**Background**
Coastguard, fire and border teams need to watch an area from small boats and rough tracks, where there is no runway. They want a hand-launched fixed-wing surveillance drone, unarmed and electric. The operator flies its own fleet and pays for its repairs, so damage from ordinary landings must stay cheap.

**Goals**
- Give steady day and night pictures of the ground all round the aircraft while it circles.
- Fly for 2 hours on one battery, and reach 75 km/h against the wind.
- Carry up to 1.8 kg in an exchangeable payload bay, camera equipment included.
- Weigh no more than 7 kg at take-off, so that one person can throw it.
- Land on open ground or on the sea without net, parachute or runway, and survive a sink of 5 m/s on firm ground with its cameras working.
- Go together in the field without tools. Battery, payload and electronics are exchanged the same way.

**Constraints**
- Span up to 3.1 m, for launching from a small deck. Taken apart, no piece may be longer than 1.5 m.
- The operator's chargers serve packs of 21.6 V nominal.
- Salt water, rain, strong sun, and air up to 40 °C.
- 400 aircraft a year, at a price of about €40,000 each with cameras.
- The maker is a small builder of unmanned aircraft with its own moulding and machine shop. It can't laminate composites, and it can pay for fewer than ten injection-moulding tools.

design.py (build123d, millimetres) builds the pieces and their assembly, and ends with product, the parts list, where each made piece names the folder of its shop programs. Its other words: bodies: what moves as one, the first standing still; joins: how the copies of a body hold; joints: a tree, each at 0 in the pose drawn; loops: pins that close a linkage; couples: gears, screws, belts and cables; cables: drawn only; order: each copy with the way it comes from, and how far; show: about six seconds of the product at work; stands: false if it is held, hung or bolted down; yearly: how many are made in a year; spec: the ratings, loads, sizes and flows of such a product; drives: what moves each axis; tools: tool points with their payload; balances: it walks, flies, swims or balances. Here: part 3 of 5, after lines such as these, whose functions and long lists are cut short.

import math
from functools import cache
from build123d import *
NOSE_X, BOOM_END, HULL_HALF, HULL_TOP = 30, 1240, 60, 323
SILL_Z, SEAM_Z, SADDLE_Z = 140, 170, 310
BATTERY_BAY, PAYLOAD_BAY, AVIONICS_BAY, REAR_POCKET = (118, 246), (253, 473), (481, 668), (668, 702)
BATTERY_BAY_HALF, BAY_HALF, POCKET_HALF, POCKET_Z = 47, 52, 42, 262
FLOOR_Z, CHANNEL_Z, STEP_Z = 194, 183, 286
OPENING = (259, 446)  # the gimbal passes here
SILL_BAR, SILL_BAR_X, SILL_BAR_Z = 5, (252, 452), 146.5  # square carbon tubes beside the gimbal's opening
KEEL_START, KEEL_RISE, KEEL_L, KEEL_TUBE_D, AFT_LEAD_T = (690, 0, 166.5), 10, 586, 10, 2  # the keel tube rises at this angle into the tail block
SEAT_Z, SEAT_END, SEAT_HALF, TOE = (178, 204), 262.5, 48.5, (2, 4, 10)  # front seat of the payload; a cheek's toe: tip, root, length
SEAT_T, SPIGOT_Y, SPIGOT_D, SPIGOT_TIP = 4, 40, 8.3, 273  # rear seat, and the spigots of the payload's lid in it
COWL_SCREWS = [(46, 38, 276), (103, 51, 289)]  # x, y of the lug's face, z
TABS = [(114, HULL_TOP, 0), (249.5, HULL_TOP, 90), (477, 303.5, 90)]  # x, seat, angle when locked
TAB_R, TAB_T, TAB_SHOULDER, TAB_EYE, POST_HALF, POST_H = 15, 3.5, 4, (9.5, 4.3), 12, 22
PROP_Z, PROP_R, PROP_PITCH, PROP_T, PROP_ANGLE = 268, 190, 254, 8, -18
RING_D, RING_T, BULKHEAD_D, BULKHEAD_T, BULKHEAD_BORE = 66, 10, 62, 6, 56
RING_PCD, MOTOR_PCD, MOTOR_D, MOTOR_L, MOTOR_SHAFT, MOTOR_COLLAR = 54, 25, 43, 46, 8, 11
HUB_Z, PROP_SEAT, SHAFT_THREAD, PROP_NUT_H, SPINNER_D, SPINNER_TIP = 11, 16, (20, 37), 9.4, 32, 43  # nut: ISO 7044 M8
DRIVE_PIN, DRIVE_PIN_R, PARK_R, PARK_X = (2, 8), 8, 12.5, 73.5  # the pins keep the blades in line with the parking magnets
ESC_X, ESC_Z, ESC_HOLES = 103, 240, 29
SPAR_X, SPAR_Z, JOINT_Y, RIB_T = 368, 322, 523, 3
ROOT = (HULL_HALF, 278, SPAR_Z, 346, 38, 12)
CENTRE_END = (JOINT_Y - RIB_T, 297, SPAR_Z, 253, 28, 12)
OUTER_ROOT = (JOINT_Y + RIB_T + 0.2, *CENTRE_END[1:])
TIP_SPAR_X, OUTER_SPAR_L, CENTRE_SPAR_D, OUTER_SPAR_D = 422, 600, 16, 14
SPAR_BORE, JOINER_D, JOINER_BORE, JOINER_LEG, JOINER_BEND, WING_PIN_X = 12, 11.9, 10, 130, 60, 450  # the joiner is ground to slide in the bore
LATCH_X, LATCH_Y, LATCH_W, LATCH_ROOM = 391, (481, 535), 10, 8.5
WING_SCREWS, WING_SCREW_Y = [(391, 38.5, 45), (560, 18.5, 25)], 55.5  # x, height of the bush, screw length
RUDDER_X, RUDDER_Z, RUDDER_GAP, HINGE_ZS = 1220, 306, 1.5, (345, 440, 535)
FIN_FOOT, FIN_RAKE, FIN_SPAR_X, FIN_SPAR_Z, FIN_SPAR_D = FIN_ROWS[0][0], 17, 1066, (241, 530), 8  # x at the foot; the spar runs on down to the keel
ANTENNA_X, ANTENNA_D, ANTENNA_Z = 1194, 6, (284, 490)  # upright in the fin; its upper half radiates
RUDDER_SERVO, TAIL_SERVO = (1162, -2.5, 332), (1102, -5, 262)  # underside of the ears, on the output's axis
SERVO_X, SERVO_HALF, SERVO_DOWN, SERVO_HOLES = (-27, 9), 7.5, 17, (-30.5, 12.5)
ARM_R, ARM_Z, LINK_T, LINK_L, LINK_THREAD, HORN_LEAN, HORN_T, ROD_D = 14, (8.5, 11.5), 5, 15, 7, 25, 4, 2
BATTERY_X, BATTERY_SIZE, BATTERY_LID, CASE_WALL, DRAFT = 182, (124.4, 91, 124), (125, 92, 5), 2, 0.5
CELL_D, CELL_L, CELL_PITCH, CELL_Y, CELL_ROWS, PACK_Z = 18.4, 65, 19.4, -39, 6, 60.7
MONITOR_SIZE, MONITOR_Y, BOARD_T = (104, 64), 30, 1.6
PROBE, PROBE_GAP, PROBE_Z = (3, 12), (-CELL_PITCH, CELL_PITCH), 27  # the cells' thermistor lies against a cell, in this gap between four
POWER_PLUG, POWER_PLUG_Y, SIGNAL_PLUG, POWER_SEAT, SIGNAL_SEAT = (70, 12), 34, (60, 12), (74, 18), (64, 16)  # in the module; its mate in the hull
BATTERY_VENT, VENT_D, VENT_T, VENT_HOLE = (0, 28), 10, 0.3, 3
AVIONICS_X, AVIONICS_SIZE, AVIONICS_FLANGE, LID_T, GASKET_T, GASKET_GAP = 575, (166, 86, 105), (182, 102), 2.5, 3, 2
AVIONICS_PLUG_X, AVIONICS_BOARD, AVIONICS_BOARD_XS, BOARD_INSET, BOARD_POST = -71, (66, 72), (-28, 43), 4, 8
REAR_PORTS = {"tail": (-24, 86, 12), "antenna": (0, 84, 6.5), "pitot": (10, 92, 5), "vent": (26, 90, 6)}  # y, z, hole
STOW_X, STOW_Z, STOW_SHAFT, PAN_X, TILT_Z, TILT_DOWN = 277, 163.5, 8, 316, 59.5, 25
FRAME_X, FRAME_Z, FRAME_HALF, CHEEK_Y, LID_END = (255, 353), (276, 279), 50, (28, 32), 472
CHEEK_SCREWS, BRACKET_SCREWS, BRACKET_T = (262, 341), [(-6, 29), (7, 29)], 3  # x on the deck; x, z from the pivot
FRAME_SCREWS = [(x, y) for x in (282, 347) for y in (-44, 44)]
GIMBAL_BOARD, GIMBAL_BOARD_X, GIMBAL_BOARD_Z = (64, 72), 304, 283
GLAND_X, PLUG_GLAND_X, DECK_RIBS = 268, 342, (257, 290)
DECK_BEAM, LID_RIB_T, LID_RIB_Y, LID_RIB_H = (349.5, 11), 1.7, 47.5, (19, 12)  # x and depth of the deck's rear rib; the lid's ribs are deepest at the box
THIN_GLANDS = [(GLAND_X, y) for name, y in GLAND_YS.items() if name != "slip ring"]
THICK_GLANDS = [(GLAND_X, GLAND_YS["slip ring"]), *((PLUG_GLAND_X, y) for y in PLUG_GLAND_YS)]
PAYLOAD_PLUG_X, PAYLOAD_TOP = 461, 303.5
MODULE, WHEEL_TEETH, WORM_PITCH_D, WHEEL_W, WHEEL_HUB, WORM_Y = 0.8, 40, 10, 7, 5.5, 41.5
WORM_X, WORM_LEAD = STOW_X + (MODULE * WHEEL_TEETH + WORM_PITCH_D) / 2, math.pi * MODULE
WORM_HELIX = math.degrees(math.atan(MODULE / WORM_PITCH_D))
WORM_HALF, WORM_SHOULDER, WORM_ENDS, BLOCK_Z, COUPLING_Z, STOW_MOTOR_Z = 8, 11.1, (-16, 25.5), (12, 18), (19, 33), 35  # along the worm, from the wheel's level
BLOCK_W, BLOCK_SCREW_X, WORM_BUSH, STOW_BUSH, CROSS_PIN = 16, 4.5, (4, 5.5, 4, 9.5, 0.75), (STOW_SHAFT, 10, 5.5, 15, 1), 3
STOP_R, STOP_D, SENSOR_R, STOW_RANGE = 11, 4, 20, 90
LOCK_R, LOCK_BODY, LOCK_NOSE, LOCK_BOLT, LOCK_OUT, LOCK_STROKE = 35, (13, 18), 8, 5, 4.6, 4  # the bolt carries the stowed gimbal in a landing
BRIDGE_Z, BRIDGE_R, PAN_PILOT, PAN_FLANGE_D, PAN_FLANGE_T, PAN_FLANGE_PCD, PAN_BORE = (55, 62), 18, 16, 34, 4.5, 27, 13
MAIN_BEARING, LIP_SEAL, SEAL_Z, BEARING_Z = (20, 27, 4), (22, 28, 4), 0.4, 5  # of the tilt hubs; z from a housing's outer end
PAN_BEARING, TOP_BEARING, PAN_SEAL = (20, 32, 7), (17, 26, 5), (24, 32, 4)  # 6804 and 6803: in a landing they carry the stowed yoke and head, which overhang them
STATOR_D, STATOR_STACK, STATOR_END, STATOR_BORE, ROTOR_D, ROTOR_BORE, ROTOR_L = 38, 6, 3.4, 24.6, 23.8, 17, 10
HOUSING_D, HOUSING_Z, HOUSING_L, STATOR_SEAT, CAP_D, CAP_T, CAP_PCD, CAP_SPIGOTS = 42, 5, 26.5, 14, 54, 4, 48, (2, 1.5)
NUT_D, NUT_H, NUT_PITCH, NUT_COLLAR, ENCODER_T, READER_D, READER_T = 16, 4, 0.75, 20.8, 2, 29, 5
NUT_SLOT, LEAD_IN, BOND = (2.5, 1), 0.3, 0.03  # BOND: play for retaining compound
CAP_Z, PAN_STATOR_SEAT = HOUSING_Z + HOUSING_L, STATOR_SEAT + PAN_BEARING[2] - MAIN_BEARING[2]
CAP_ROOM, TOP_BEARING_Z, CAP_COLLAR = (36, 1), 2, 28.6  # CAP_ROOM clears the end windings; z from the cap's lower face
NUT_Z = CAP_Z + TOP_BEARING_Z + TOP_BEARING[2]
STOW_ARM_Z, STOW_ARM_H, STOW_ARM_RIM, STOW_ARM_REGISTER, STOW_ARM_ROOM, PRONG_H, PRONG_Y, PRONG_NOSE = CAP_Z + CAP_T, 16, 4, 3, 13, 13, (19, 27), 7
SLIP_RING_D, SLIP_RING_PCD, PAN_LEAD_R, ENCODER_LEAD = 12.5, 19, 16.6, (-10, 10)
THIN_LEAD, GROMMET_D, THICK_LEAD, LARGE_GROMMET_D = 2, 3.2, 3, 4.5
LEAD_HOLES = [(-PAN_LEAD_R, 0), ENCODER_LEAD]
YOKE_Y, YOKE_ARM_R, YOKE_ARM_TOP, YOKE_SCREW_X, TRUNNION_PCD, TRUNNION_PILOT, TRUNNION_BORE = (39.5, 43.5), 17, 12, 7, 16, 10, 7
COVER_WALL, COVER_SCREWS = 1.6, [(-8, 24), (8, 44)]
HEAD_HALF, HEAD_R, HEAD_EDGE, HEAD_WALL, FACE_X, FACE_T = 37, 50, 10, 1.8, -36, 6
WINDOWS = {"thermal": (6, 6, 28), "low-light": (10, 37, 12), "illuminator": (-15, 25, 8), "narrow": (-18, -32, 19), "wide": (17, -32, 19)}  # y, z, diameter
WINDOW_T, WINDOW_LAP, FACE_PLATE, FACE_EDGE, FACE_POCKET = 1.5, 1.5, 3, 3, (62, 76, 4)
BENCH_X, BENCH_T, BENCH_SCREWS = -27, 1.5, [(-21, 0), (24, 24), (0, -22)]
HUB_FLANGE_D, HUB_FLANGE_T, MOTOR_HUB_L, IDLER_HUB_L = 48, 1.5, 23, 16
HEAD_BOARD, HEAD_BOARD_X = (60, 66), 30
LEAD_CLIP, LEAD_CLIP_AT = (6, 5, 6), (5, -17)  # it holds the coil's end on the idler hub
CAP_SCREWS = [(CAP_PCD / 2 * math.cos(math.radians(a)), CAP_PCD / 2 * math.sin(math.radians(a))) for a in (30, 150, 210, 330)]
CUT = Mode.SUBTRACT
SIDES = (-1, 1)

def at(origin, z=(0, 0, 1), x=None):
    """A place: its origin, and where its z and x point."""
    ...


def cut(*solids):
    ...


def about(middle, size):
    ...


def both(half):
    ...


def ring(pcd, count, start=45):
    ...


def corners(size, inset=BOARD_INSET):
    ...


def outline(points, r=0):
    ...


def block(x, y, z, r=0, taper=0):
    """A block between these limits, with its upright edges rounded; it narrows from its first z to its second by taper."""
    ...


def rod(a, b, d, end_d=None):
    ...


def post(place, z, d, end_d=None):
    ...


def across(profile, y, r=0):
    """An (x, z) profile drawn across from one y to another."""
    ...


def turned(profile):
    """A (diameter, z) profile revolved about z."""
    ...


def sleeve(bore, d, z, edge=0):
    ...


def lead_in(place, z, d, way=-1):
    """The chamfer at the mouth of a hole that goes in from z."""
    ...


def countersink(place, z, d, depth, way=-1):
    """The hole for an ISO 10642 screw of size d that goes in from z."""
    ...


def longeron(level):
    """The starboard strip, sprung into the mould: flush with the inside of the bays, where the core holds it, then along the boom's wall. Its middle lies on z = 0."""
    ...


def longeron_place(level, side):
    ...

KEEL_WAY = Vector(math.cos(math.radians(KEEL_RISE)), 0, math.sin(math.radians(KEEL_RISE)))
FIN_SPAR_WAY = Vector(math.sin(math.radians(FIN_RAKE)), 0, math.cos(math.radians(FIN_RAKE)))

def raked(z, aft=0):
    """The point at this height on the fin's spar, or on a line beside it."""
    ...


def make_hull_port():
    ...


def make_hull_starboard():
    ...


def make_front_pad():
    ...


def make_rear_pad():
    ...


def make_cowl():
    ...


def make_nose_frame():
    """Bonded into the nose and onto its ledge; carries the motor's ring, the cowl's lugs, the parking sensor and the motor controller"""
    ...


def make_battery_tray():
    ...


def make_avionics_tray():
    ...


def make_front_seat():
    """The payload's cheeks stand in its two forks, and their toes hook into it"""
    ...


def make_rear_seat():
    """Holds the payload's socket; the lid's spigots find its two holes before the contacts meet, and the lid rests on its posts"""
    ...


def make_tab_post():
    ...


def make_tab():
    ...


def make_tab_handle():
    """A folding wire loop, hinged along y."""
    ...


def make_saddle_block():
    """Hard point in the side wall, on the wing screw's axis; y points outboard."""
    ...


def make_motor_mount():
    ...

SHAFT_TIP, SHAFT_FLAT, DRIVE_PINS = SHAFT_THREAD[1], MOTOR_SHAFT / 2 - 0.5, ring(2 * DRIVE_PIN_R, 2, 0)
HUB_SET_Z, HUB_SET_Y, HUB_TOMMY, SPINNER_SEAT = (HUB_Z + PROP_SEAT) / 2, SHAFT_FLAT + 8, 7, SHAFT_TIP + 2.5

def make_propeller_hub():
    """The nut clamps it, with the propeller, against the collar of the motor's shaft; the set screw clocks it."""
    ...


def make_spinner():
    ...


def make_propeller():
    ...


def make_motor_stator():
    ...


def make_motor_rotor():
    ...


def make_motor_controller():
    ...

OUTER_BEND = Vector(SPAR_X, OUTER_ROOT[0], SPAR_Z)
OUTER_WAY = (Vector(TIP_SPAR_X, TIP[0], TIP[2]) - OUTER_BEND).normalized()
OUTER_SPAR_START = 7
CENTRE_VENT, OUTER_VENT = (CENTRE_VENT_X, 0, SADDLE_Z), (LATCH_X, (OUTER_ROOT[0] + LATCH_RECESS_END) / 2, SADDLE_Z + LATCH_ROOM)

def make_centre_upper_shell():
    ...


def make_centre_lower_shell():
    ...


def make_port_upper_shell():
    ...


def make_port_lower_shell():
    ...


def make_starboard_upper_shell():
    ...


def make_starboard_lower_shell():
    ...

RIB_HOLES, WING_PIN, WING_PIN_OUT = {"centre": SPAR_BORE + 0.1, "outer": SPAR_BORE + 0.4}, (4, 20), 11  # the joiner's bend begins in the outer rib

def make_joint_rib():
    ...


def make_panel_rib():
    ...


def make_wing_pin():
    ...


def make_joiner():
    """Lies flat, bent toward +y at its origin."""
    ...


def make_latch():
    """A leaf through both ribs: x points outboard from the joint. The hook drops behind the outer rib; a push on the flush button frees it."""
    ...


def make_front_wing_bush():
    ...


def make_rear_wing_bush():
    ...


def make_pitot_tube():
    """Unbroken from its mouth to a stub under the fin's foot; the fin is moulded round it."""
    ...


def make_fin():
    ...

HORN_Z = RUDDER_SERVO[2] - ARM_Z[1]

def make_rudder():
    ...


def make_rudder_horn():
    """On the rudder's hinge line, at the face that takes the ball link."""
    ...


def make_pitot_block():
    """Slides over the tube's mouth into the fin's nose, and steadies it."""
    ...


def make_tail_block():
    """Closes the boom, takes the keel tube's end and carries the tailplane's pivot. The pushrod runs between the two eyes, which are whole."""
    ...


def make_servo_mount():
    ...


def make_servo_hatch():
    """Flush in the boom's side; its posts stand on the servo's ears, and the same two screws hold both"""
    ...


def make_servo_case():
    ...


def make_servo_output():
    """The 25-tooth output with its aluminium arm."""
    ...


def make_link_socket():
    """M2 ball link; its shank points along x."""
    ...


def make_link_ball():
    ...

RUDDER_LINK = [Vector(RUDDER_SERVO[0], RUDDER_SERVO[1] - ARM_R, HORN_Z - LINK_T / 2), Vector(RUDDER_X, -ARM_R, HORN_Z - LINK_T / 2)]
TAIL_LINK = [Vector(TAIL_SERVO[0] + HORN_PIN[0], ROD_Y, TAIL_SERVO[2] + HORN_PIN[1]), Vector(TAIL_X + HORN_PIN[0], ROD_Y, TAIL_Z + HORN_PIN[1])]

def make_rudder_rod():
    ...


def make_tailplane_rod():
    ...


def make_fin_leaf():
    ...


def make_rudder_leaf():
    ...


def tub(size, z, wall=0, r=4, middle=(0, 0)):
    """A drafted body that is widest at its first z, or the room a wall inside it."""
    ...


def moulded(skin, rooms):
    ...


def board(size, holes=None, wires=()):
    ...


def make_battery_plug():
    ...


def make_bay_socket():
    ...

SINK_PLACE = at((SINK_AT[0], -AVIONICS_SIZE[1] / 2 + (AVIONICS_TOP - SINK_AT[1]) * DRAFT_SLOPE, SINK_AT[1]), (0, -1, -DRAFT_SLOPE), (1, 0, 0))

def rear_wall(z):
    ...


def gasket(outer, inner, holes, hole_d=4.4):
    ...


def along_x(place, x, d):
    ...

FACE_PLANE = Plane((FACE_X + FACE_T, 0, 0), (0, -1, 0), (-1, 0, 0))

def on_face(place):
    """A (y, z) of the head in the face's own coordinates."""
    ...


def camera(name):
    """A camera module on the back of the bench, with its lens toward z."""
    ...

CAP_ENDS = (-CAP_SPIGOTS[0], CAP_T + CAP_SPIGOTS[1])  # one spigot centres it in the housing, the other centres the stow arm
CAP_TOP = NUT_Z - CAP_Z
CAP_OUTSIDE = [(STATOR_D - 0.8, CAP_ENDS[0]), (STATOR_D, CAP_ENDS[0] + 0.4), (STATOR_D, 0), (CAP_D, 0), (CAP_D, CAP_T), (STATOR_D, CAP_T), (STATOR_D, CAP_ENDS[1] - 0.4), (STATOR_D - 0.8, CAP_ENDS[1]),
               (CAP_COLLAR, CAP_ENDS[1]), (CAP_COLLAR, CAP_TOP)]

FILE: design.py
CAP_BORE = [(CAP_ROOM[0], CAP_ENDS[0]), CAP_ROOM, (TOP_BEARING[1] - 2, CAP_ROOM[1]), (TOP_BEARING[1] - 2, TOP_BEARING_Z), (TOP_BEARING[1] + BOND, TOP_BEARING_Z),
            (TOP_BEARING[1] + BOND, CAP_TOP - 0.4), (TOP_BEARING[1] + 0.8, CAP_TOP)]


def make_pan_cap():
    with BuildPart() as cap:
        add(turned(CAP_OUTSIDE + CAP_BORE[::-1]))
        cut(*(post(p, (0, CAP_T), 2.8) for p in CAP_SCREWS), post((-PAN_LEAD_R, 0), CAP_ENDS, GROMMET_D))
    return cap.part


def journal(z, land=LIP_SEAL[0], bore=MAIN_BEARING[0], stator_seat=STATOR_SEAT):
    """From the outer end of the housing: seal land with a 20 degree cone for the lip, bearing seat and the rotor's seat."""
    bearing, rotor = z + BEARING_Z, z + stator_seat - (ROTOR_L - STATOR_STACK) / 2
    return [(land, bearing - 1.4), (land - 1, bearing), (bore - BOND, bearing), (bore - BOND, rotor - 0.4), (bore - 0.8, rotor), (ROTOR_BORE - 0.02, rotor)]


THREAD_Z, SHAFT_TOP = NUT_Z - 0.3, NUT_Z + NUT_H + 0.5
PAN_SHAFT_OUTSIDE = [(PAN_PILOT - 0.8, -3), (PAN_PILOT - 0.04, -2.6), (PAN_PILOT - 0.04, 0), (PAN_FLANGE_D, 0), (PAN_FLANGE_D, PAN_FLANGE_T), (PAN_SEAL[0], PAN_FLANGE_T),
                     *journal(HOUSING_Z, PAN_SEAL[0], PAN_BEARING[0], PAN_STATOR_SEAT),
                     (ROTOR_BORE - 0.02, THREAD_Z), (NUT_D - 1.1, THREAD_Z), (NUT_D - 1.1, THREAD_Z + 1.3), (NUT_D, THREAD_Z + 1.3), (NUT_D, SHAFT_TOP - 0.5), (NUT_D - 1, SHAFT_TOP)]


def make_pan_shaft():
    with BuildPart() as shaft:
        add(turned(PAN_SHAFT_OUTSIDE + [(PAN_BORE, SHAFT_TOP), (PAN_BORE, -3)]))  # M16 x 0.75 at the top
        cut(*(post(p, (0, PAN_FLANGE_T), 2.5) for p in ring(PAN_FLANGE_PCD, 4)))  # M2.5
    return shaft.part


def make_pan_nut():
    with BuildPart() as ring_nut:
        add([sleeve(NUT_D, MAIN_BEARING[0], (0, NUT_H)), sleeve(NUT_D, NUT_COLLAR, (0, NUT_H - ENCODER_T))])  # M16 x 0.75; the encoder's ring sits on the collar
        cut(block(both(12), both(NUT_SLOT[0] / 2), (NUT_H - NUT_SLOT[1], NUT_H)))  # for a ring driver
    return ring_nut.part


TRUNNION_Z, TRUNNION_END = HEAD_HALF + HUB_FLANGE_T - YOKE_Y[0], STATOR_SEAT + (ROTOR_L + STATOR_STACK) / 2
TRUNNION_OUTSIDE = [(TRUNNION_PILOT - 0.8, TRUNNION_Z - 3.5), (TRUNNION_PILOT - 0.04, TRUNNION_Z - 3.1), (TRUNNION_PILOT - 0.04, TRUNNION_Z), (LIP_SEAL[0], TRUNNION_Z),
                    *journal(0), (ROTOR_BORE - 0.02, TRUNNION_END - 0.4), (ROTOR_BORE - 0.8, TRUNNION_END)]
TRUNNION_SCREWS = ring(TRUNNION_PCD, 3, -90)


def make_trunnion():
    """z runs inward from the hub's outer face."""
    with BuildPart() as trunnion:
        add(turned(TRUNNION_OUTSIDE + [(TRUNNION_BORE, TRUNNION_END), (TRUNNION_BORE, TRUNNION_Z - 3.5)]))
        cut(*(post(p, (TRUNNION_Z, TRUNNION_Z + 6), 2) for p in TRUNNION_SCREWS))  # M2
    return trunnion.part


YOKE_T, BRIDGE_T, BRIDGE_MID = YOKE_Y[1] - YOKE_Y[0], BRIDGE_Z[1] - BRIDGE_Z[0], sum(BRIDGE_Z) / 2


def make_bridge():
    """Its top lies on z = 0."""
    with BuildPart() as bridge:
        with BuildSketch() as plan:
            Circle(BRIDGE_R)
            Rectangle(2 * YOKE_ARM_TOP, 2 * YOKE_Y[0])
            fillet([v for v in plan.vertices() if 1 < abs(v.Y) < BRIDGE_R], 6)
            Circle(PAN_PILOT / 2, mode=CUT)
        extrude(amount=-BRIDGE_T)
        cut(lead_in((0, 0), 0, PAN_PILOT), block(both(2), (0, YOKE_Y[0]), (-BRIDGE_T, -BRIDGE_T / 2)))  # cable way
        for p in ring(PAN_FLANGE_PCD, 4):
            cut(post(p, (0, -BRIDGE_T), 2.8), post(p, (2.7 - BRIDGE_T, -BRIDGE_T), 5))
        cut(*(rod((x * YOKE_SCREW_X, y * YOKE_Y[0], -BRIDGE_T / 2), (x * YOKE_SCREW_X, y * (YOKE_Y[0] - 8.5), -BRIDGE_T / 2), 2.5) for x in SIDES for y in SIDES))  # M2.5
    return bridge.part


def make_yoke_arm():
    """Lies flat on its inner face, with its origin on the tilt axis and y up."""
    with BuildPart() as arm:
        with BuildSketch():
            Circle(YOKE_ARM_R)
            Polygon((-YOKE_ARM_R, 0), (YOKE_ARM_R, 0), (YOKE_ARM_TOP, BRIDGE_Z[1]), (-YOKE_ARM_TOP, BRIDGE_Z[1]), align=None)
            Circle(TRUNNION_PILOT / 2, mode=CUT)
            with Locations((0, BRIDGE_Z[0] - 2)):
                SlotOverall(12, 4, rotation=90, mode=CUT)  # cable way
            with Locations(*[(-x, z) for x, z in COVER_SCREWS]):
                Circle(1.25, mode=CUT)  # M2.5
        extrude(amount=YOKE_T)
        cut(lead_in((0, 0), 0, TRUNNION_PILOT, 1))
        cut(*(countersink(p, YOKE_T, 2, YOKE_T) for p in TRUNNION_SCREWS), *(countersink((s * YOKE_SCREW_X, BRIDGE_MID), YOKE_T, 2.5, YOKE_T) for s in SIDES))
    return arm.part


def make_stator():
    with BuildPart() as stator:
        add(sleeve(STATOR_BORE, STATOR_D, (0, STATOR_STACK), 0.2))
        for z in ((-STATOR_END, 0), (STATOR_STACK, STATOR_STACK + STATOR_END)):
            add(sleeve(STATOR_BORE + 2, STATOR_D - 3, z))  # end windings
        with Locations((0, 0, -STATOR_END), (0, 0, STATOR_STACK + STATOR_END)), PolarLocations(STATOR_D / 2 - 3.5, 12):
            Box(7, 0.8, STATOR_END * 1.5, mode=CUT)
    return stator.part


def make_rotor():
    with BuildPart() as rotor:
        add(sleeve(ROTOR_BORE, ROTOR_D, about(STATOR_STACK / 2, ROTOR_L), 0.2))
        with Locations((0, 0, STATOR_STACK / 2)), PolarLocations(ROTOR_D / 2, 14):
            Box(3, 0.5, ROTOR_L, mode=CUT)
    return rotor.part


def make_slip_ring_body():
    with BuildPart() as body:
        add(turned([(0, 3), (8, 3), (8, 1.5), (24, 1.5), (24, 0), (SLIP_RING_D, 0), (SLIP_RING_D, -21), (5.1, -21), (5.1, -5), (0, -5)]))
        cut(*(post(p, (0, 1.5), 2.2) for p in ring(SLIP_RING_PCD, 2, 90)))
    return body.part


def make_slip_ring_rotor():
    with BuildPart() as rotor:
        add(post((0, 0), (-27, -5.1), 5))
    return rotor.part


# ---------------------------------------------------------------- stow drive and payload frame

PIVOT = (STOW_X - PAN_X, PRONG_H / 2)  # x and z in the stow arm
ARM_PIN_Y, WHEEL_Y = sum(PRONG_Y) / 2, WORM_Y - WHEEL_W / 2
WHEEL_PIN_Y, SHAFT_Y = WHEEL_Y - WHEEL_HUB / 2, (-CHEEK_Y[1] - 1, WORM_Y + WHEEL_W / 2)

def make_stow_arm():
    """Lid of the pan housing, with two prongs to the pivot."""
    inner, outer, nose, boss = PRONG_Y[0], PRONG_Y[1] - 0.1, PIVOT[0] - PRONG_NOSE, HOUSING_D / 2 - 1
    with BuildPart() as arm:
        for r, height in ((outer, STOW_ARM_RIM), (boss, PRONG_H)):
            with BuildSketch() as plan:
                Circle(r)
                with Locations(*[(nose / 2, s * (inner + outer) / 2) for s in SIDES]):
                    Rectangle(-nose, outer - inner)
                fillet([v for v in plan.vertices() if abs(abs(v.Y) - inner) < 0.01 and nose + 1 < v.X < -1], 3.1)
                if r < outer:
                    fillet([v for v in plan.vertices() if abs(v.X) < 0.01 and abs(abs(v.Y) - r) < 0.01], 3.1)
            extrude(amount=height)
        add(post((0, 0), (PRONG_H, STOW_ARM_H), 2 * boss))
        cut(post((0, 0), (0, STOW_ARM_REGISTER), STATOR_D + 0.05), post((0, 0), (0, STOW_ARM_ROOM), READER_D + 0.1), post((0, 0), (0, STOW_ARM_H), PAN_BORE))  # seats of the cap and of the encoder's reader
        cut(*(post(p, (0, STOW_ARM_RIM), 2.8) for p in CAP_SCREWS), *(post(p, (STOW_ARM_ROOM, STOW_ARM_H), 2) for p in ring(SLIP_RING_PCD, 2, 90)))  # M2 for the slip ring
        cut(*(post(p, (0, STOW_ARM_H), GROMMET_D) for p in LEAD_HOLES), post((PIVOT[0], ARM_PIN_Y), (0, PRONG_H), CROSS_PIN))
        x, z = PIVOT
        cut(rod((x, -30, z), (x, 30, z), STOW_SHAFT), rod((x + STOP_R, -30, z), (x + STOP_R, -inner, z), STOP_D), rod((x + SENSOR_R, -30, z), (x + SENSOR_R, 2 - outer, z), 4.1))
        cut(rod((x + LOCK_R, -30, z), (x + LOCK_R, LOCK_OUT - outer, z), LOCK_BOLT + 0.2))
    return arm.part


STOW_SHAFT_OUTSIDE = [(STOW_SHAFT - 1, SHAFT_Y[0]), (STOW_SHAFT - 0.04, SHAFT_Y[0] + 0.5), (STOW_SHAFT - 0.04, SHAFT_Y[1] - 0.5), (STOW_SHAFT - 1, SHAFT_Y[1])]


def make_stow_shaft():
    with BuildPart() as shaft:
        add(turned([(0, SHAFT_Y[0]), *STOW_SHAFT_OUTSIDE, (0, SHAFT_Y[1])]))
        cut(*(rod((0, -5, y), (0, 5, y), CROSS_PIN) for y in (ARM_PIN_Y, WHEEL_PIN_Y)))
    return shaft.part


BACKLASH, PRESSURE, WHEEL_HUB_D = 0.04, math.radians(20), 13
WHEEL_R = MODULE * WHEEL_TEETH / 2


def wheel_section(z):
    base, root, tip = WHEEL_R * math.cos(PRESSURE), WHEEL_R - 1.25 * MODULE, WHEEL_R + MODULE
    involute = lambda a: math.tan(a) - a
    half = lambda r: (math.pi * MODULE / 2 - BACKLASH) / (2 * WHEEL_R) + involute(PRESSURE) - involute(math.acos(min(base / r, 1)))
    twist = (z - WHEEL_W / 2) * math.tan(math.radians(WORM_HELIX)) / WHEEL_R
    spot = lambda r, k, side: Vector(r * math.cos(a := 2 * math.pi * k / WHEEL_TEETH + twist + side * half(r)), r * math.sin(a), z)
    edges = []
    for k in range(WHEEL_TEETH):
        edges += [Edge.make_three_point_arc(*(spot(r, k, -1) for r in (root, WHEEL_R, tip))), Edge.make_line(spot(tip, k, -1), spot(tip, k, 1)),
                  Edge.make_three_point_arc(*(spot(r, k, 1) for r in (tip, WHEEL_R, root))), Edge.make_line(spot(root, k, 1), spot(root, k + 1, -1))]
    return Wire(edges)


def make_worm_wheel():
    with BuildPart() as wheel:
        add(Solid.make_loft([wheel_section(0), wheel_section(WHEEL_W)], ruled=True))
        add(post((0, 0), (-WHEEL_HUB, 0), WHEEL_HUB_D))
        cut(post((0, 0), (-WHEEL_HUB, WHEEL_W), STOW_SHAFT), rod((0, -9, -WHEEL_HUB / 2), (0, 9, -WHEEL_HUB / 2), CROSS_PIN))
    return wheel.part


WORM_D, WORM_ROOT, WORM_NECK, WORM_JOURNAL, GEAR_MOTOR_SHAFT = WORM_PITCH_D + 2 * MODULE, WORM_PITCH_D - 2.5 * MODULE, 7.5, WORM_BUSH[0] - 0.03, 3
WORM_GAP = WORM_LEAD / 2 - 2.5 * MODULE * math.tan(PRESSURE) + 0.1  # width of the groove's floor, with backlash for the blocks' scatter
WORM_STEPS = [(WORM_D, WORM_HALF), (WORM_NECK, WORM_HALF), (WORM_NECK, WORM_SHOULDER), (WORM_JOURNAL, WORM_SHOULDER)]
WORM_OUTSIDE = [(WORM_JOURNAL - 0.6, WORM_ENDS[0]), (WORM_JOURNAL, WORM_ENDS[0] + 0.3), *((d, -z) for d, z in WORM_STEPS[::-1]),
                *WORM_STEPS, (WORM_JOURNAL, WORM_ENDS[1] - 0.3), (WORM_JOURNAL - 0.6, WORM_ENDS[1])]
COUPLING_SCREWS = [(COUPLING_Z[0] + 3, WORM_JOURNAL / 2), (COUPLING_Z[1] - 3, 1)]  # z, and the radius at which the tip bears


def make_worm():
    """Single start, right-handed; a groove faces -x at z = 0."""
    r, flank = WORM_D / 2 + 0.1, math.tan(PRESSURE)
    mouth = WORM_GAP / 2 + (r - WORM_ROOT / 2) * flank
    section = outline([(WORM_ROOT / 2, 0, -WORM_GAP / 2), (r, 0, -mouth), (r, 0, mouth), (WORM_ROOT / 2, 0, WORM_GAP / 2)])
    turn = Solid.sweep(section, Wire(Edge.make_helix(WORM_LEAD, WORM_LEAD, WORM_PITCH_D / 2)), is_frenet=True).rotate(Axis.Z, 90)
    with BuildPart() as worm:
        add(turned([(0, WORM_ENDS[0]), *WORM_OUTSIDE, (0, WORM_ENDS[1])]))
        for k in range(-4, 4):
            cut(turn.moved(Pos(0, 0, (k - 0.25) * WORM_LEAD)))
    return worm.part


BLOCK_T, BLOCK_Y = BLOCK_Z[1] - BLOCK_Z[0], (CHEEK_Y[1] - WORM_Y, 6.5)
BLOCK_SCREWS = [(WORM_X - STOW_X + x * BLOCK_SCREW_X, z * sum(BLOCK_Z) / 2) for x in SIDES for z in SIDES]  # x, z from the pivot


def make_worm_block():
    """One at each end of the worm takes its side load and thrust; z runs outward from the bush's flange."""
    with BuildPart() as bearing:
        add(block(both(BLOCK_W / 2), BLOCK_Y, (0, BLOCK_T)))
        cut(post((0, 0), (0, BLOCK_T), WORM_BUSH[1]), lead_in((0, 0), 0, WORM_BUSH[1], 1))
        cut(*(rod((s * BLOCK_SCREW_X, BLOCK_Y[0], BLOCK_T / 2), (s * BLOCK_SCREW_X, BLOCK_Y[0] + 8.5, BLOCK_T / 2), 2.5) for s in SIDES))  # M2.5
    return bearing.part


def make_coupling():
    middle = sum(COUPLING_Z) / 2
    with BuildPart() as coupling:
        add([sleeve(WORM_BUSH[0], 10, (COUPLING_Z[0], middle), 0.2), sleeve(GEAR_MOTOR_SHAFT, 10, (middle, COUPLING_Z[1]), 0.2)])
        cut(*(rod((0, 0, z), (0, 6, z), 2.5) for z, _ in COUPLING_SCREWS))
    return coupling.part


def make_stow_motor():
    with BuildPart() as motor:
        add(turned([(GEAR_MOTOR_SHAFT + 0.1, 0), (16, 0), (16, 21), (15.4, 21), (15.4, 22), (16, 22), (16, 48), (13, 48), (13, 54), (0, 54), (0, 10), (GEAR_MOTOR_SHAFT + 0.1, 10)]))
    return motor.part


def make_stow_motor_shaft():
    with BuildPart() as shaft:
        add(post((0, 0), (-8.5, 9.9), GEAR_MOTOR_SHAFT - 0.02))
        cut(block(both(2), (1, 2), (-10, -1)))
    return shaft.part


def make_lock_solenoid():
    """z points along the bolt, from the cheek's inner face; a spring holds the bolt out."""
    d, back, room = LOCK_BODY[0], -CHEEK_T - LOCK_BODY[1], -14 - LOCK_STROKE
    with BuildPart() as solenoid:
        add(turned([(0, back), (d, back), (d, -CHEEK_T), (LOCK_NOSE, -CHEEK_T), (LOCK_NOSE, -LEAD_IN), (LOCK_NOSE - 2 * LEAD_IN, 0), (LOCK_BOLT + 0.06, 0), (LOCK_BOLT + 0.06, -8), (7, -8), (7, room), (0, room)]))
    return solenoid.part


def make_lock_bolt():
    with BuildPart() as bolt:
        add(turned([(0, -14), (6.9, -14), (6.9, -8), (LOCK_BOLT, -8), (LOCK_BOLT, LOCK_OUT - 0.8), (LOCK_BOLT - 1.4, LOCK_OUT), (0, LOCK_OUT)]))
    return bolt.part


GIMBAL_POSTS = [(GIMBAL_BOARD_X + x, y) for x, y in corners(GIMBAL_BOARD)]
SENSORS = [(STOW_X + SENSOR_R, STOW_Z), (STOW_X, STOW_Z + SENSOR_R)]
CLAMP_X, CLAMP_Z, CLAMP_HALF = WORM_X - 12.5, STOW_Z + STOW_MOTOR_Z + 7.5, 4.5


CHEEK_T = CHEEK_Y[1] - CHEEK_Y[0]
DECK_SCREWS = [(x, s * sum(CHEEK_Y) / 2) for x in CHEEK_SCREWS for s in SIDES]


def make_cheek():
    """Lies flat, with its origin on the stow pivot and y up."""
    front, step, floor, top = FRAME_X[0] - STOW_X, SEAT_END + 0.5 - STOW_X, FLOOR_Z - STOW_Z, FRAME_Z[0] - STOW_Z
    aft, (tip, root, length) = CHEEK_SCREWS[1] + 5 - STOW_X, TOE
    toe = [(front, floor - length), (front + tip, floor - length), (front + root, floor)]
    with BuildPart() as cheek:
        with BuildSketch() as plan:
            Polygon((step, -19), (29, -19), (29, 19), (14, 32), (14, top - 22), (22, top - 14), (aft, top - 8), (aft, top), (front, top), *toe, (step, floor), align=None)
            fillet([v for v in plan.vertices() if v.Y < floor - length - 1], 3)
            with Locations(((front + 14) / 2, (top + 32) / 2)):
                RectangleRounded(2 - front, top - 58, 5, mode=CUT)
            with Locations((0, LOCK_R)):
                Circle(LOCK_NOSE / 2 + 0.05, mode=CUT)
            SlotArc(Edge.make_circle(STOP_R, start_angle=0, end_angle=STOW_RANGE), STOP_D + 0.6, mode=CUT)  # the stop pin runs here
            Circle(STOW_BUSH[1] / 2, mode=CUT)
            with Locations(*[(x - STOW_X, z - STOW_Z) for x, z in SENSORS]):
                Circle(2.55, mode=CUT)
            with Locations(*BRACKET_SCREWS):
                Circle(1.25, mode=CUT)  # M2.5
        extrude(amount=CHEEK_T)
        cut(*(countersink(p, CHEEK_T, 2.5, CHEEK_T) for p in BLOCK_SCREWS))
        cut(*(rod((x - STOW_X, top, CHEEK_T / 2), (x - STOW_X, top - 6, CHEEK_T / 2), 2) for x in CHEEK_SCREWS))  # M2
    return cheek.part


def make_worm_bracket():
    """The gear motor's slit clamp, screwed to the starboard cheek."""
    z, back = STOW_Z, CHEEK_Y[1]
    seat = z + STOW_MOTOR_Z
    with BuildPart() as bracket:
        add(block((STOW_X - 10, WORM_X), (back, back + BRACKET_T), (seat - 10, seat + 12)))
        add([post((WORM_X, WORM_Y), (seat - 1.5, seat + 12), 20), block((CLAMP_X - 3.5, WORM_X - 7), about(WORM_Y, 2 * CLAMP_HALF), about(CLAMP_Z, 9))])
        cut(block(about(WORM_X, 30), (back - 5, back), about(seat, 40)))
        cut(post((WORM_X, WORM_Y), (seat, seat + 20), 16), post((WORM_X, WORM_Y), (seat - 2, seat), 11.5))
        cut(block((CLAMP_X - 5, WORM_X), about(WORM_Y, 1.2), (seat + 1.5, seat + 13)), block((CLAMP_X - 5, WORM_X), (WORM_Y, 55), (seat + 1.5, seat + 2.6)))
        cut(rod((CLAMP_X, WORM_Y, CLAMP_Z), (CLAMP_X, WORM_Y + 9, CLAMP_Z), 2.5), rod((CLAMP_X, WORM_Y, CLAMP_Z), (CLAMP_X, WORM_Y - CLAMP_HALF, CLAMP_Z), 1.8))
        cut(*(rod((STOW_X + dx, back, z + dz), (STOW_X + dx, back + BRACKET_T, z + dz), 2.8) for dx, dz in BRACKET_SCREWS))
    return bracket.part


def payload_deck_mould():
    under, top = FRAME_Z
    with BuildPart() as skin:
        add(block(FRAME_X, both(FRAME_HALF), FRAME_Z, r=4, taper=DRAFT))
        add([block(about(x, 2), both(CHEEK_Y[0] - 0.05), (under + 1, under - 6), taper=DRAFT) for x in DECK_RIBS])  # they space the cheeks
        add(block(about(DECK_BEAM[0], 2), both(FRAME_HALF - 2), (under + 1, under - DECK_BEAM[1]), taper=DRAFT))  # carries the cheeks' load out to the rear screws
        add([post(p, (under + 1, GIMBAL_BOARD_Z), 5, 4.8) for p in GIMBAL_POSTS] + [post(p, (under + 1, under - 5), 5.2, 5) for p in FRAME_SCREWS])
        cut(*(post(p, (under + 1.5, GIMBAL_BOARD_Z), 1.7, 1.82) for p in GIMBAL_POSTS), *(post(p, (under, top), 1.7, 1.8) for p in FRAME_SCREWS))
        cut(*(post(p, (under, under - 5), 1.7, 1.8) for p in FRAME_SCREWS))
        cut(*(post(p, FRAME_Z, GROMMET_D) for p in THIN_GLANDS), *(post(p, FRAME_Z, LARGE_GROMMET_D) for p in THICK_GLANDS), *(post(p, FRAME_Z, 2.3) for p in DECK_SCREWS))
    return skin.part, []


def make_payload_deck():
    return moulded(*payload_deck_mould())


BOX_SIZE, BOX_MIDDLE, BOX_RIM = (FRAME_X[1] - FRAME_X[0], 2 * FRAME_HALF), (sum(FRAME_X) / 2, 0), FRAME_Z[1] + GASKET_GAP


def lid_rib(y, end):
    """Four of these carry the payload from the box to the rear seat."""
    under, start, (deep, shallow) = PAYLOAD_TOP - LID_T, FRAME_X[1] - 2, LID_RIB_H
    side = [(start - 1, under + 2), (start - 1, under - deep), (start + 15, under - deep), (OPENING[1] - 6, under - shallow), (end + 1, under - shallow), (end + 1, under + 2)]
    return block((start, end), about(y, LID_RIB_T), (under + 1, under - deep - 1), taper=DRAFT) & across(side, about(y, 4))


def payload_lid_mould():
    under, front = PAYLOAD_TOP - LID_T, PAYLOAD_BAY[0] + 1
    step, step_middle = (ROOT[1] - 3 - FRAME_X[0], 2 * BATTERY_BAY_HALF), ((ROOT[1] - 3 + FRAME_X[0]) / 2, 0)
    with BuildPart() as skin:
        add(block((front, LID_END), both(BAY_HALF - 1), (under, PAYLOAD_TOP), r=4, taper=DRAFT))
        add(tub(BOX_SIZE, (under + 1, BOX_RIM), middle=BOX_MIDDLE))
        add(tub(step, (under + 1, HULL_TOP), middle=step_middle))  # fairing ahead of the wing
        for y in both(SPIGOT_Y):
            add([lid_rib(y, LID_END - 4), lid_rib(math.copysign(LID_RIB_Y, y), PAYLOAD_PLUG_X - 10)])
            blades = [block(about(PAYLOAD_PLUG_X, a), about(y, b), (under + 1, SPIGOT_TIP), taper=DRAFT) for a, b in ((12, 1.7), (1.7, 12))]
            cone = turned([(0, under + 1), (SPIGOT_D + 0.3, under + 1), (SPIGOT_D - 0.14, SPIGOT_TIP + 4), (3, SPIGOT_TIP), (0, SPIGOT_TIP)]).moved(Pos(PAYLOAD_PLUG_X, y))
            add([blade & cone for blade in blades])  # a cross-shaped spigot
        add([post(p, (FRAME_Z[1], BOX_RIM + 1), 4.2) for p in FRAME_SCREWS])
        cut(*(post(p, (BOX_RIM + 2, PAYLOAD_TOP + 1), 4.8, 5.2) for p in FRAME_SCREWS), *(post(p, (FRAME_Z[1] - 1, BOX_RIM + 3), 2.5) for p in FRAME_SCREWS))
    room = tub(BOX_SIZE, (BOX_RIM - 1, under), CASE_WALL + 0.2, middle=BOX_MIDDLE).cut(*(post(p, (BOX_RIM, under + 1), 8.2, 8.6) for p in FRAME_SCREWS))
    room = room.cut(*(post(p, (FRAME_Z[1], BOX_RIM + 1), 4.2) for p in FRAME_SCREWS))
    return skin.part, [room, tub(step, (under - 1, HULL_TOP - CASE_WALL), CASE_WALL + 0.6, middle=step_middle)]


def make_payload_lid():
    return moulded(*payload_lid_mould())


def make_payload_gasket():
    return gasket((*BOX_SIZE, 4), (BOX_SIZE[0] - 8, BOX_SIZE[1] - 21, 2), [(x - BOX_MIDDLE[0], y) for x, y in FRAME_SCREWS])


def make_gimbal_board():
    return board(GIMBAL_BOARD)


# ---------------------------------------------------------------- standard parts

def screw(head, d, length, key=0, tip=None):
    """head: its (diameter, z) outline from the shank up."""
    point = [(0, -length), (0.25 * d, -length), (d, 0.8 * d - length)] if tip else [(0, -length), (0.8 * d, -length), (d, 0.1 * d - length)]
    top = head[-1][1]
    with BuildPart() as part:
        add(turned(point + head + [(0, top)]))
        with BuildSketch(Plane.XY.offset(top)):
            if key:
                RegularPolygon(key / 2, 6, major_radius=False)
            else:
                Rectangle(0.8 * d, 0.22 * d)
                Rectangle(0.22 * d, 0.8 * d)
        extrude(amount=-0.42 * d, mode=CUT)
    return part.part


@cache
def cap_screw(d, length):
    head, key = {2: (3.8, 1.5), 2.5: (4.5, 2), 3: (5.5, 2.5)}[d]
    return screw([(d, 0), (head, 0), (head, 0.9 * d), (head - 0.2 * d, d)], d, length, key)


@cache
def flat_screw(d, length):
    return screw([(d, -0.62 * d), (2.24 * d, 0)], d, length, {2: 1.3, 2.5: 1.5, 3: 2}[d])


@cache
def button_screw(d, length):
    head, high, key = {2.5: (4.7, 1.4, 1.5), 3: (5.7, 1.65, 2)}[d]
    return screw([(d, 0), (head, 0), (head, 0.15 * high), (0.85 * head, 0.55 * high), (0.5 * head, high)], d, length, key)


@cache
def tapping_screw(d, length):
    head, high = {2.2: (4.2, 1.8), 2.9: (5.5, 2.4)}[d]
    return screw([(d, 0), (head, 0), (head, 0.55 * high), (0.66 * head, high)], d, length, tip=True)


def set_screw(d, length):
    return screw([(d, 0)], d, length, d / 2)


def make_tab_screw():
    return screw([(3, -TAB_SHOULDER), (TAB_SHOULDER, -TAB_SHOULDER), (TAB_SHOULDER, 0), (7, 0), (7, 1.7), (6.4, 2)], 3, TAB_SHOULDER + 5, 2)


def thumb_screw(d, length, high=3.5, knob=16):
    with BuildPart() as part:
        add([post((0, 0), (0, high), knob), post((0, 0), (-length, 0), d)])
        with Locations((0, 0, high / 2)), PolarLocations(knob / 2, 24):
            Box(0.7, 0.7, high + 1, rotation=(0, 0, 45), mode=CUT)
    return part.part


def nut(d, flats, height):
    with BuildPart() as part:
        with BuildSketch():
            RegularPolygon(flats / 2, 6, major_radius=False)
            Circle(d / 2, mode=CUT)
        extrude(amount=height)
    return part.part


def make_horn_nut():
    with BuildPart() as part:
        add([nut(2, 4, 1.6), turned([(2, 1.6), (3.8, 1.6), (3.2, 2.2), (2, 2.2)])])
    return part.part


def make_propeller_nut():
    with BuildPart() as part:
        add([nut(MOTOR_SHAFT, 13, PROP_NUT_H), turned([(MOTOR_SHAFT, 0), (17.9, 0), (17.9, 1.2), (12.6, 2.3), (MOTOR_SHAFT, 2.3)])])
    return part.part


@cache
def tube(bore, d, z0, z1, edge=0):
    with BuildPart() as part:
        add(sleeve(bore, d, (z0, z1), edge))
    return part.part


@cache
def pin(d, length):
    with BuildPart() as part:
        add(post((0, 0), (0, length), d))
        chamfer(part.edges().filter_by(GeomType.CIRCLE), min(d, length, 5) / 10)
    return part.part


def make_sill_bar():
    with BuildPart() as part:
        with BuildSketch(Plane.YZ.offset(SILL_BAR_X[0])):
            Rectangle(SILL_BAR, SILL_BAR)
            Circle(1.5, mode=CUT)
        extrude(amount=SILL_BAR_X[1] - SILL_BAR_X[0])
    return part.part


def slab(x, y, z):
    with BuildPart() as part:
        add(block(both(x / 2), both(y / 2), (0, z), r=2))
    return part.part


@cache
def flanged_bush(bore, d, length, flange, t, play=0.03):
    """Made 0.04 over its housing's size."""
    with BuildPart() as bush:
        add(turned([(bore + play, t - 0.2), (bore + play + 0.4, t), (flange, t), (flange, 0), (d + 0.04, 0), (d + 0.04, t - length + 0.5), (d - 0.5, t - length), (bore + play, t - length)]))
    return bush.part


def grommet(bore, hole):
    free = hole + bore / 10  # the hole squeezes it
    with BuildPart() as part:
        add(turned([(bore, -2.9), (free, -2.9), (free, 0), (hole + 1.2, 0), (hole + 1.2, 0.6), (bore, 0.6)]))
    return part.part


def bore_plug(bore, membrane=0):
    """In the inner end of a trunnion."""
    with BuildPart() as plug:
        add(turned([(bore, -6), (TRUNNION_BORE - 0.4, -6), (TRUNNION_BORE + 0.7, -4.5), (TRUNNION_BORE + 0.7, 0), (10, 0), (10, 1), (bore, 1)]))
        if membrane:
            add(post((0, 0), (1, 1 + membrane), 9))
    return plug.part


def make_lead_clip():
    """Its foot lies on z = 0; the lead snaps in from above and runs along x."""
    long, wide, high = LEAD_CLIP
    with BuildPart() as clip:
        add(block(both(long / 2), both(wide / 2), (0, high)))
        cut(along_x((0, high / 2), both(long), THICK_LEAD), block(both(long), both(THICK_LEAD / 2 - 0.5), (high / 2, high)))
    return clip.part


def inner_ring(bore, d, width):
    return tube(bore, bore + 0.33 * (d - bore), 0, width, 0.2)


@cache
def outer_ring(bore, d, width):
    inner, land = bore + 0.33 * (d - bore) + 0.1, d - 0.33 * (d - bore)
    with BuildPart() as part:
        add(turned([(inner, 0.3), (land, 0.3), (land, 0), (d - 0.4, 0), (d, 0.2), (d, width - 0.2), (d - 0.4, width), (land, width), (land, width - 0.3), (inner, width - 0.3)]))
    return part.part


def make_lip_seal(bore, d, width):
    """z points inward. Its groove and its lip face the water, whose pressure shuts it tighter."""
    web = width - 1.2
    with BuildPart() as seal:
        add(turned([(bore + 1, width), (d + 0.2, width), (d + 0.2, 0), (d - 1.6, 0), (d - 1.6, web), (bore + 1.8, web), (bore + 1.2, 1), (bore - 0.4, 1.4)]))
    return seal.part


def make_cell():
    with BuildPart() as cell:
        add(turned([(0, 0), (CELL_D - 0.8, 0), (CELL_D, 0.5), (CELL_D, CELL_L - 1.7), (CELL_D - 0.8, CELL_L - 1.2), (6.6, CELL_L - 1.2), (6.6, CELL_L), (0, CELL_L)]))
    return cell.part


# ---------------------------------------------------------------- places

UP, DOWN, AFT, AHEAD, PORT, STARBOARD = (0, 0, 1), (0, 0, -1), (1, 0, 0), (-1, 0, 0), (0, -1, 0), (0, 1, 0)
HERE, FLIP, SQUEEZE = Location(), Rot(180, 0, 0), (GASKET_T - GASKET_GAP) / 2
NOSE = at((NOSE_X, 0, PROP_Z), AHEAD, STARBOARD)
PROP = NOSE * Rot(0, 0, -PROP_ANGLE)
ESC = at((ESC_X, 0, ESC_Z), AHEAD, STARBOARD)
TAB_PLACES = [Pos(x, 0, z) * Rot(0, 0, angle) for x, z, angle in TABS]
HANDLE = TAB_PLACES[1] * Pos(TAB_EYE[0], 0, TAB_EYE[1])
SADDLES = [at((x, s * WING_SCREW_Y, SADDLE_Z), UP, (s, 0, 0)) for x, _, _ in WING_SCREWS for s in SIDES]
RIB_YS = [-CENTRE_END[0], JOINT_Y, RIB_T - OUTER_ROOT[0], OUTER_ROOT[0]]  # centre panel, then outer panels
BENDS = [Vector(OUTER_BEND.X, s * OUTER_BEND.Y, OUTER_BEND.Z) for s in SIDES]
WAYS = [Vector(OUTER_WAY.X, s * OUTER_WAY.Y, OUTER_WAY.Z) for s in SIDES]
SERVOS = [at(RUDDER_SERVO, DOWN, AFT), at(TAIL_SERVO, STARBOARD, AHEAD)]
EARS = [[p * Pos(x, 0, 0) for x in SERVO_HOLES] for p in SERVOS]
LINKS = [at(link[k], axis, link[1 - k] - link[k]) for link, axis in ((RUDDER_LINK, DOWN), (TAIL_LINK, STARBOARD)) for k in (0, 1)]
FIN_SPAR_L = (FIN_SPAR_Z[1] - FIN_SPAR_Z[0]) / FIN_SPAR_WAY.Z
BATTERY = Pos(BATTERY_X, 0, FLOOR_Z)
PACK = BATTERY * at((0, CELL_Y, PACK_Z), STARBOARD, AHEAD)
MONITOR = PACK * Pos(0, 0, MONITOR_Y - CELL_Y)
PROBE_AT = [gap + CELL_PITCH / 2 - ((CELL_D + PROBE[0]) / 2 + BOND) * math.sqrt(0.5) for gap in PROBE_GAP]
AVIONICS = Pos(AVIONICS_X, 0, FLOOR_Z)
POWER_PCB, AUTOPILOT_PCB = (AVIONICS * Pos(x, 0, BOARD_POST) for x in AVIONICS_BOARD_XS)
GIMBAL_PCB = Pos(GIMBAL_BOARD_X, 0, GIMBAL_BOARD_Z)
SINK = AVIONICS * SINK_PLACE
PORTS = {name: AVIONICS * at((rear_wall(z), y, z), AFT) for name, (y, z, _) in REAR_PORTS.items()}
SIGNAL_PLACES = [Pos(PAYLOAD_PLUG_X, 0, STEP_Z) * Rot(0, 0, 90), AVIONICS * Pos(AVIONICS_PLUG_X, 0, 0) * Rot(0, 0, 90)]
STOW = at((STOW_X, 0, STOW_Z), STARBOARD, AFT)
LOCK = at((STOW_X, -CHEEK_Y[0], STOW_Z + LOCK_R), STARBOARD)
WORM = Pos(WORM_X, WORM_Y, STOW_Z)
WORM_BLOCKS = [WORM * Rot(0, turn, 0) * Pos(0, 0, BLOCK_Z[0]) for turn in (180, 0)]
YOKE = Pos(PAN_X, 0, TILT_Z)
PAN = YOKE * Pos(0, 0, BRIDGE_Z[1])
SLIP = PAN * Pos(0, 0, STOW_ARM_Z + STOW_ARM_H)
YOKE_SIDES = [YOKE * Rot(0, 0, 180), YOKE]  # port, starboard
ARMS = [side * at((0, YOKE_Y[0], 0), STARBOARD, AHEAD) for side in YOKE_SIDES]
HUBS = [side * at((0, HEAD_HALF + HUB_FLANGE_T, 0), PORT, AFT) for side in YOKE_SIDES]
JOINTS = [PAN * Pos(0, 0, HOUSING_Z), *HUBS]  # outer ends of pan housing, motor hub and idler hub
MOTOR_SEATS = [JOINTS[0] * Pos(0, 0, PAN_STATOR_SEAT), JOINTS[1] * Pos(0, 0, STATOR_SEAT)]
HEAD = YOKE * Rot(0, -TILT_DOWN, 0)
FACE = HEAD * FACE_PLANE.location
BENCH = FACE * Pos(0, 0, FACE_X + FACE_T - BENCH_X - BENCH_T)
CLIP = HEAD * at((LEAD_CLIP_AT[0], HEAD_HALF + HUB_FLANGE_T - IDLER_HUB_L, LEAD_CLIP_AT[1]), PORT, AFT)
HEAD_PCB = FACE * Pos(0, 0, FACE_X + FACE_T - HEAD_BOARD_X)


def on(place, spots, z=0):
    return [place * Pos(x, y, z) for x, y in spots]


def copies(places, piece):
    return [place * piece for place in places]


def window(name):
    y, z, d = WINDOWS[name]
    return FACE * Pos(*on_face((y, z)), FACE_T - WINDOW_T - 0.3) * pin(d, WINDOW_T)


def seated(name):
    return BENCH * Pos(*on_face(WINDOWS[name][:2]), 0) * camera(name)


if __name__ == "__main__":
    assembly = Compound(children=[
        HERE * make_hull_starboard(),  # Hull starboard
        HERE * make_hull_port(),  # Hull port
        *copies([longeron_place("upper", s) for s in SIDES], longeron("upper")),  # Upper longeron
        *copies([longeron_place("lower", s) for s in SIDES], longeron("lower")),  # Lower longeron
        *copies([Pos(0, y, SILL_BAR_Z) for y in both(BAY_HALF + SILL_BAR / 2)], make_sill_bar()),  # Sill bar
        at(KEEL_START, KEEL_WAY) * tube(KEEL_TUBE_D - 2, KEEL_TUBE_D, 0.5, KEEL_L),  # Keel tube
        HERE * make_front_pad(),  # Front pad
        HERE * make_rear_pad(),  # Rear pad
        *copies([Pos(x, 0, z) for x, z, _ in TABS], make_tab_post()),  # Tab post
        *copies(TAB_PLACES, tube(3, 4, -6, 0)),  # Tab insert
        *copies(TAB_PLACES, make_tab()),  # Tab
        *copies([p * Pos(0, 0, TAB_T) for p in TAB_PLACES], tube(TAB_SHOULDER + 0.2, 7, -0.2, TAB_SHOULDER - TAB_T)),  # Tab washer
        *copies([p * Pos(0, 0, TAB_SHOULDER) for p in TAB_PLACES], make_tab_screw()),  # Tab screw
        HANDLE * make_tab_handle(),  # Tab handle
        *copies(SADDLES, make_saddle_block()),  # Saddle block
        *copies(SADDLES, tube(4, 5, -6, 0)),  # Saddle insert
        BATTERY * make_battery_tray(),  # Battery tray
        AVIONICS * make_avionics_tray(),  # Avionics tray
        HERE * make_front_seat(),  # Front seat
        HERE * make_rear_seat(),  # Rear seat
        BATTERY * Pos(0, POWER_PLUG_Y, 0) * make_battery_plug(),  # Battery plug
        *copies(SIGNAL_PLACES, make_bay_socket()),  # Bay socket

        NOSE * make_motor_mount(),  # Motor mount
        *copies(on(NOSE, ring(RING_PCD, 4), RING_T), flat_screw(3, 10)),  # Mount screw
        *copies(on(NOSE, ring(RING_PCD, 4), BULKHEAD_T), tube(3, 4, -6, 0)),  # Mount insert
        *copies(on(NOSE, ring(MOTOR_PCD, 4, 0), RING_T), flat_screw(3, 10)),  # Motor screw
        NOSE * make_motor_stator(),  # Motor stator
        PROP * make_motor_rotor(),  # Motor rotor
        *copies(on(PROP, ring(2 * PARK_R, 2, 0), BULKHEAD_T - MOTOR_L - 2), pin(4, 2)),  # Park magnet
        PROP * make_propeller_hub(),  # Propeller hub

        PROP * at((0, HUB_SET_Y, HUB_SET_Z), STARBOARD) * set_screw(3, 8),  # Hub set screw
        *copies(on(PROP, DRIVE_PINS, PROP_SEAT), tube(1.2, DRIVE_PIN[0] + 0.04, *both(DRIVE_PIN[1] / 2), 0.15)),  # Drive pin
        PROP * make_propeller(),  # Propeller
        PROP * Pos(0, 0, PROP_SEAT + PROP_T) * make_propeller_nut(),  # Propeller nut
        PROP * make_spinner(),  # Spinner
        PROP * Pos(0, 0, SPINNER_SEAT) * cap_screw(3, 8),  # Spinner screw
        HERE * make_nose_frame(),  # Nose frame
        at((PARK_X, PARK_R, PROP_Z), AFT) * pin(5, 12),  # Park sensor
        ESC * make_motor_controller(),  # Motor controller
        *copies(on(ESC, [(s * ESC_HOLES, 0) for s in SIDES]), tube(3, 4, -6, 0)),  # Controller insert
        *copies(on(ESC, [(s * ESC_HOLES, 0) for s in SIDES], 3), cap_screw(3, 8)),  # Controller screw
        HERE * make_cowl(),  # Cowl
        *copies([at((x, s * (y + 2.1), z), (0, s, 0)) for x, y, z in COWL_SCREWS for s in SIDES], tapping_screw(2.9, 9.5)),  # Cowl screw

        HERE * make_centre_lower_shell(),  # Centre lower shell
        HERE * make_centre_upper_shell(),  # Centre upper shell
        at((SPAR_X, 0, SPAR_Z), STARBOARD) * tube(SPAR_BORE, CENTRE_SPAR_D, *both(CENTRE_END[0])),  # Centre spar
        HERE * make_port_lower_shell(),  # Port lower shell
        HERE * make_port_upper_shell(),  # Port upper shell
        HERE * make_starboard_lower_shell(),  # Starboard lower shell
        HERE * make_starboard_upper_shell(),  # Starboard upper shell
        *copies([at(p + way * OUTER_SPAR_START, way) for p, way in zip(BENDS, WAYS)], tube(SPAR_BORE, OUTER_SPAR_D, 0, OUTER_SPAR_L)),  # Outer spar
        *copies([at((SPAR_X, y, SPAR_Z), PORT, AFT) for y in RIB_YS[:2]], make_joint_rib()),  # Joint rib
        *copies([at((SPAR_X, y, SPAR_Z), PORT, AFT) for y in RIB_YS[2:]], make_panel_rib()),  # Panel rib
        *copies([at(p, Vector(0, s, 0).cross(way), (0, s, 0)) for p, way, s in zip(BENDS, WAYS, SIDES)], make_joiner()),  # Joiner
        *copies([at((WING_PIN_X, s * (JOINT_Y - WING_PIN_OUT), SPAR_Z), (0, s, 0)) for s in SIDES], make_wing_pin()),  # Wing pin
        *copies([at((LATCH_X, s * JOINT_Y, SADDLE_Z), UP, (0, s, 0)) for s in SIDES], make_latch()),  # Latch
        *copies([at((x, s * y, z), DOWN) for s, (x, y, z) in zip((*SIDES, 1), (OUTER_VENT, OUTER_VENT, CENTRE_VENT))], pin(VENT_D, VENT_T)),  # Wing vent
        *copies(SADDLES[:2], make_front_wing_bush()),  # Front wing bush
        *copies(SADDLES[2:], make_rear_wing_bush()),  # Rear wing bush
        *copies([p * Pos(0, 0, WING_SCREWS[0][1]) for p in SADDLES[:2]], thumb_screw(4, WING_SCREWS[0][2])),  # Front wing screw
        *copies([p * Pos(0, 0, WING_SCREWS[1][1]) for p in SADDLES[2:]], thumb_screw(4, WING_SCREWS[1][2])),  # Rear wing screw

        HERE * make_fin(),  # Fin
        at(raked(FIN_SPAR_Z[0]), FIN_SPAR_WAY) * tube(FIN_SPAR_D - 2, FIN_SPAR_D, 0, FIN_SPAR_L),  # Fin spar
        Pos(ANTENNA_X, 0, ANTENNA_Z[0]) * pin(ANTENNA_D, ANTENNA_Z[1] - ANTENNA_Z[0]),  # Antenna
        HERE * make_pitot_block(),  # Pitot block
        HERE * make_pitot_tube(),  # Pitot tube
        HERE * make_rudder(),  # Rudder
        *copies([Pos(RUDDER_X, 0, z) for z in HINGE_ZS], make_fin_leaf()),  # Fin leaf
        *copies([Pos(RUDDER_X, 0, z) for z in HINGE_ZS], make_rudder_leaf()),  # Rudder leaf
        Pos(RUDDER_X, 0, HORN_Z) * make_rudder_horn(),  # Rudder horn
        *copies(SERVOS, make_servo_mount()),  # Servo mount
        *copies(SERVOS, make_servo_case()),  # Servo case
        *copies([p * Rot(0, 0, a) for p, a in zip(SERVOS, (90, 90 + HORN_LEAN))], make_servo_output()),  # Servo output
        *copies(EARS[0] + EARS[1], tube(2, 3, -4, 0)),  # Servo insert
        *copies([p * Pos(0, 0, 2) for p in EARS[0]], cap_screw(2, 6)),  # Servo screw
        HERE * make_servo_hatch(),  # Servo hatch
        *copies([p * Pos(0, 0, 4) for p in EARS[1]], cap_screw(2, 8)),  # Hatch screw
        *copies(LINKS, make_link_socket()),  # Link socket
        *copies(LINKS, make_link_ball()),  # Link ball
        *copies([p * Pos(0, 0, LINK_T / 2) for p in LINKS[::2]], cap_screw(2, 8)),  # Link screw
        *copies([p * Pos(0, 0, LINK_T / 2) for p in LINKS[1::2]], cap_screw(2, 12)),  # Horn screw
        *copies([p * Pos(0, 0, -LINK_T / 2 - HORN_T) * FLIP for p in LINKS[1::2]], make_horn_nut()),  # Horn nut
        *copies([p * at((LINK_L, 0, 0), AFT, STARBOARD) for p in LINKS], nut(ROD_D, 4, 1.6)),  # Rod nut
        at(sum(RUDDER_LINK, Vector()) / 2, RUDDER_LINK[1] - RUDDER_LINK[0]) * make_rudder_rod(),  # Rudder rod
        at(sum(TAIL_LINK, Vector()) / 2, TAIL_LINK[1] - TAIL_LINK[0]) * make_tailplane_rod(),  # Tailplane rod
        at(sum(TAIL_LINK, Vector()) / 2, TAIL_LINK[1] - TAIL_LINK[0]) * tube(ROD_D + 0.06, 4, *both(78)),  # Rod sleeve
        HERE * make_tail_block(),  # Tail block
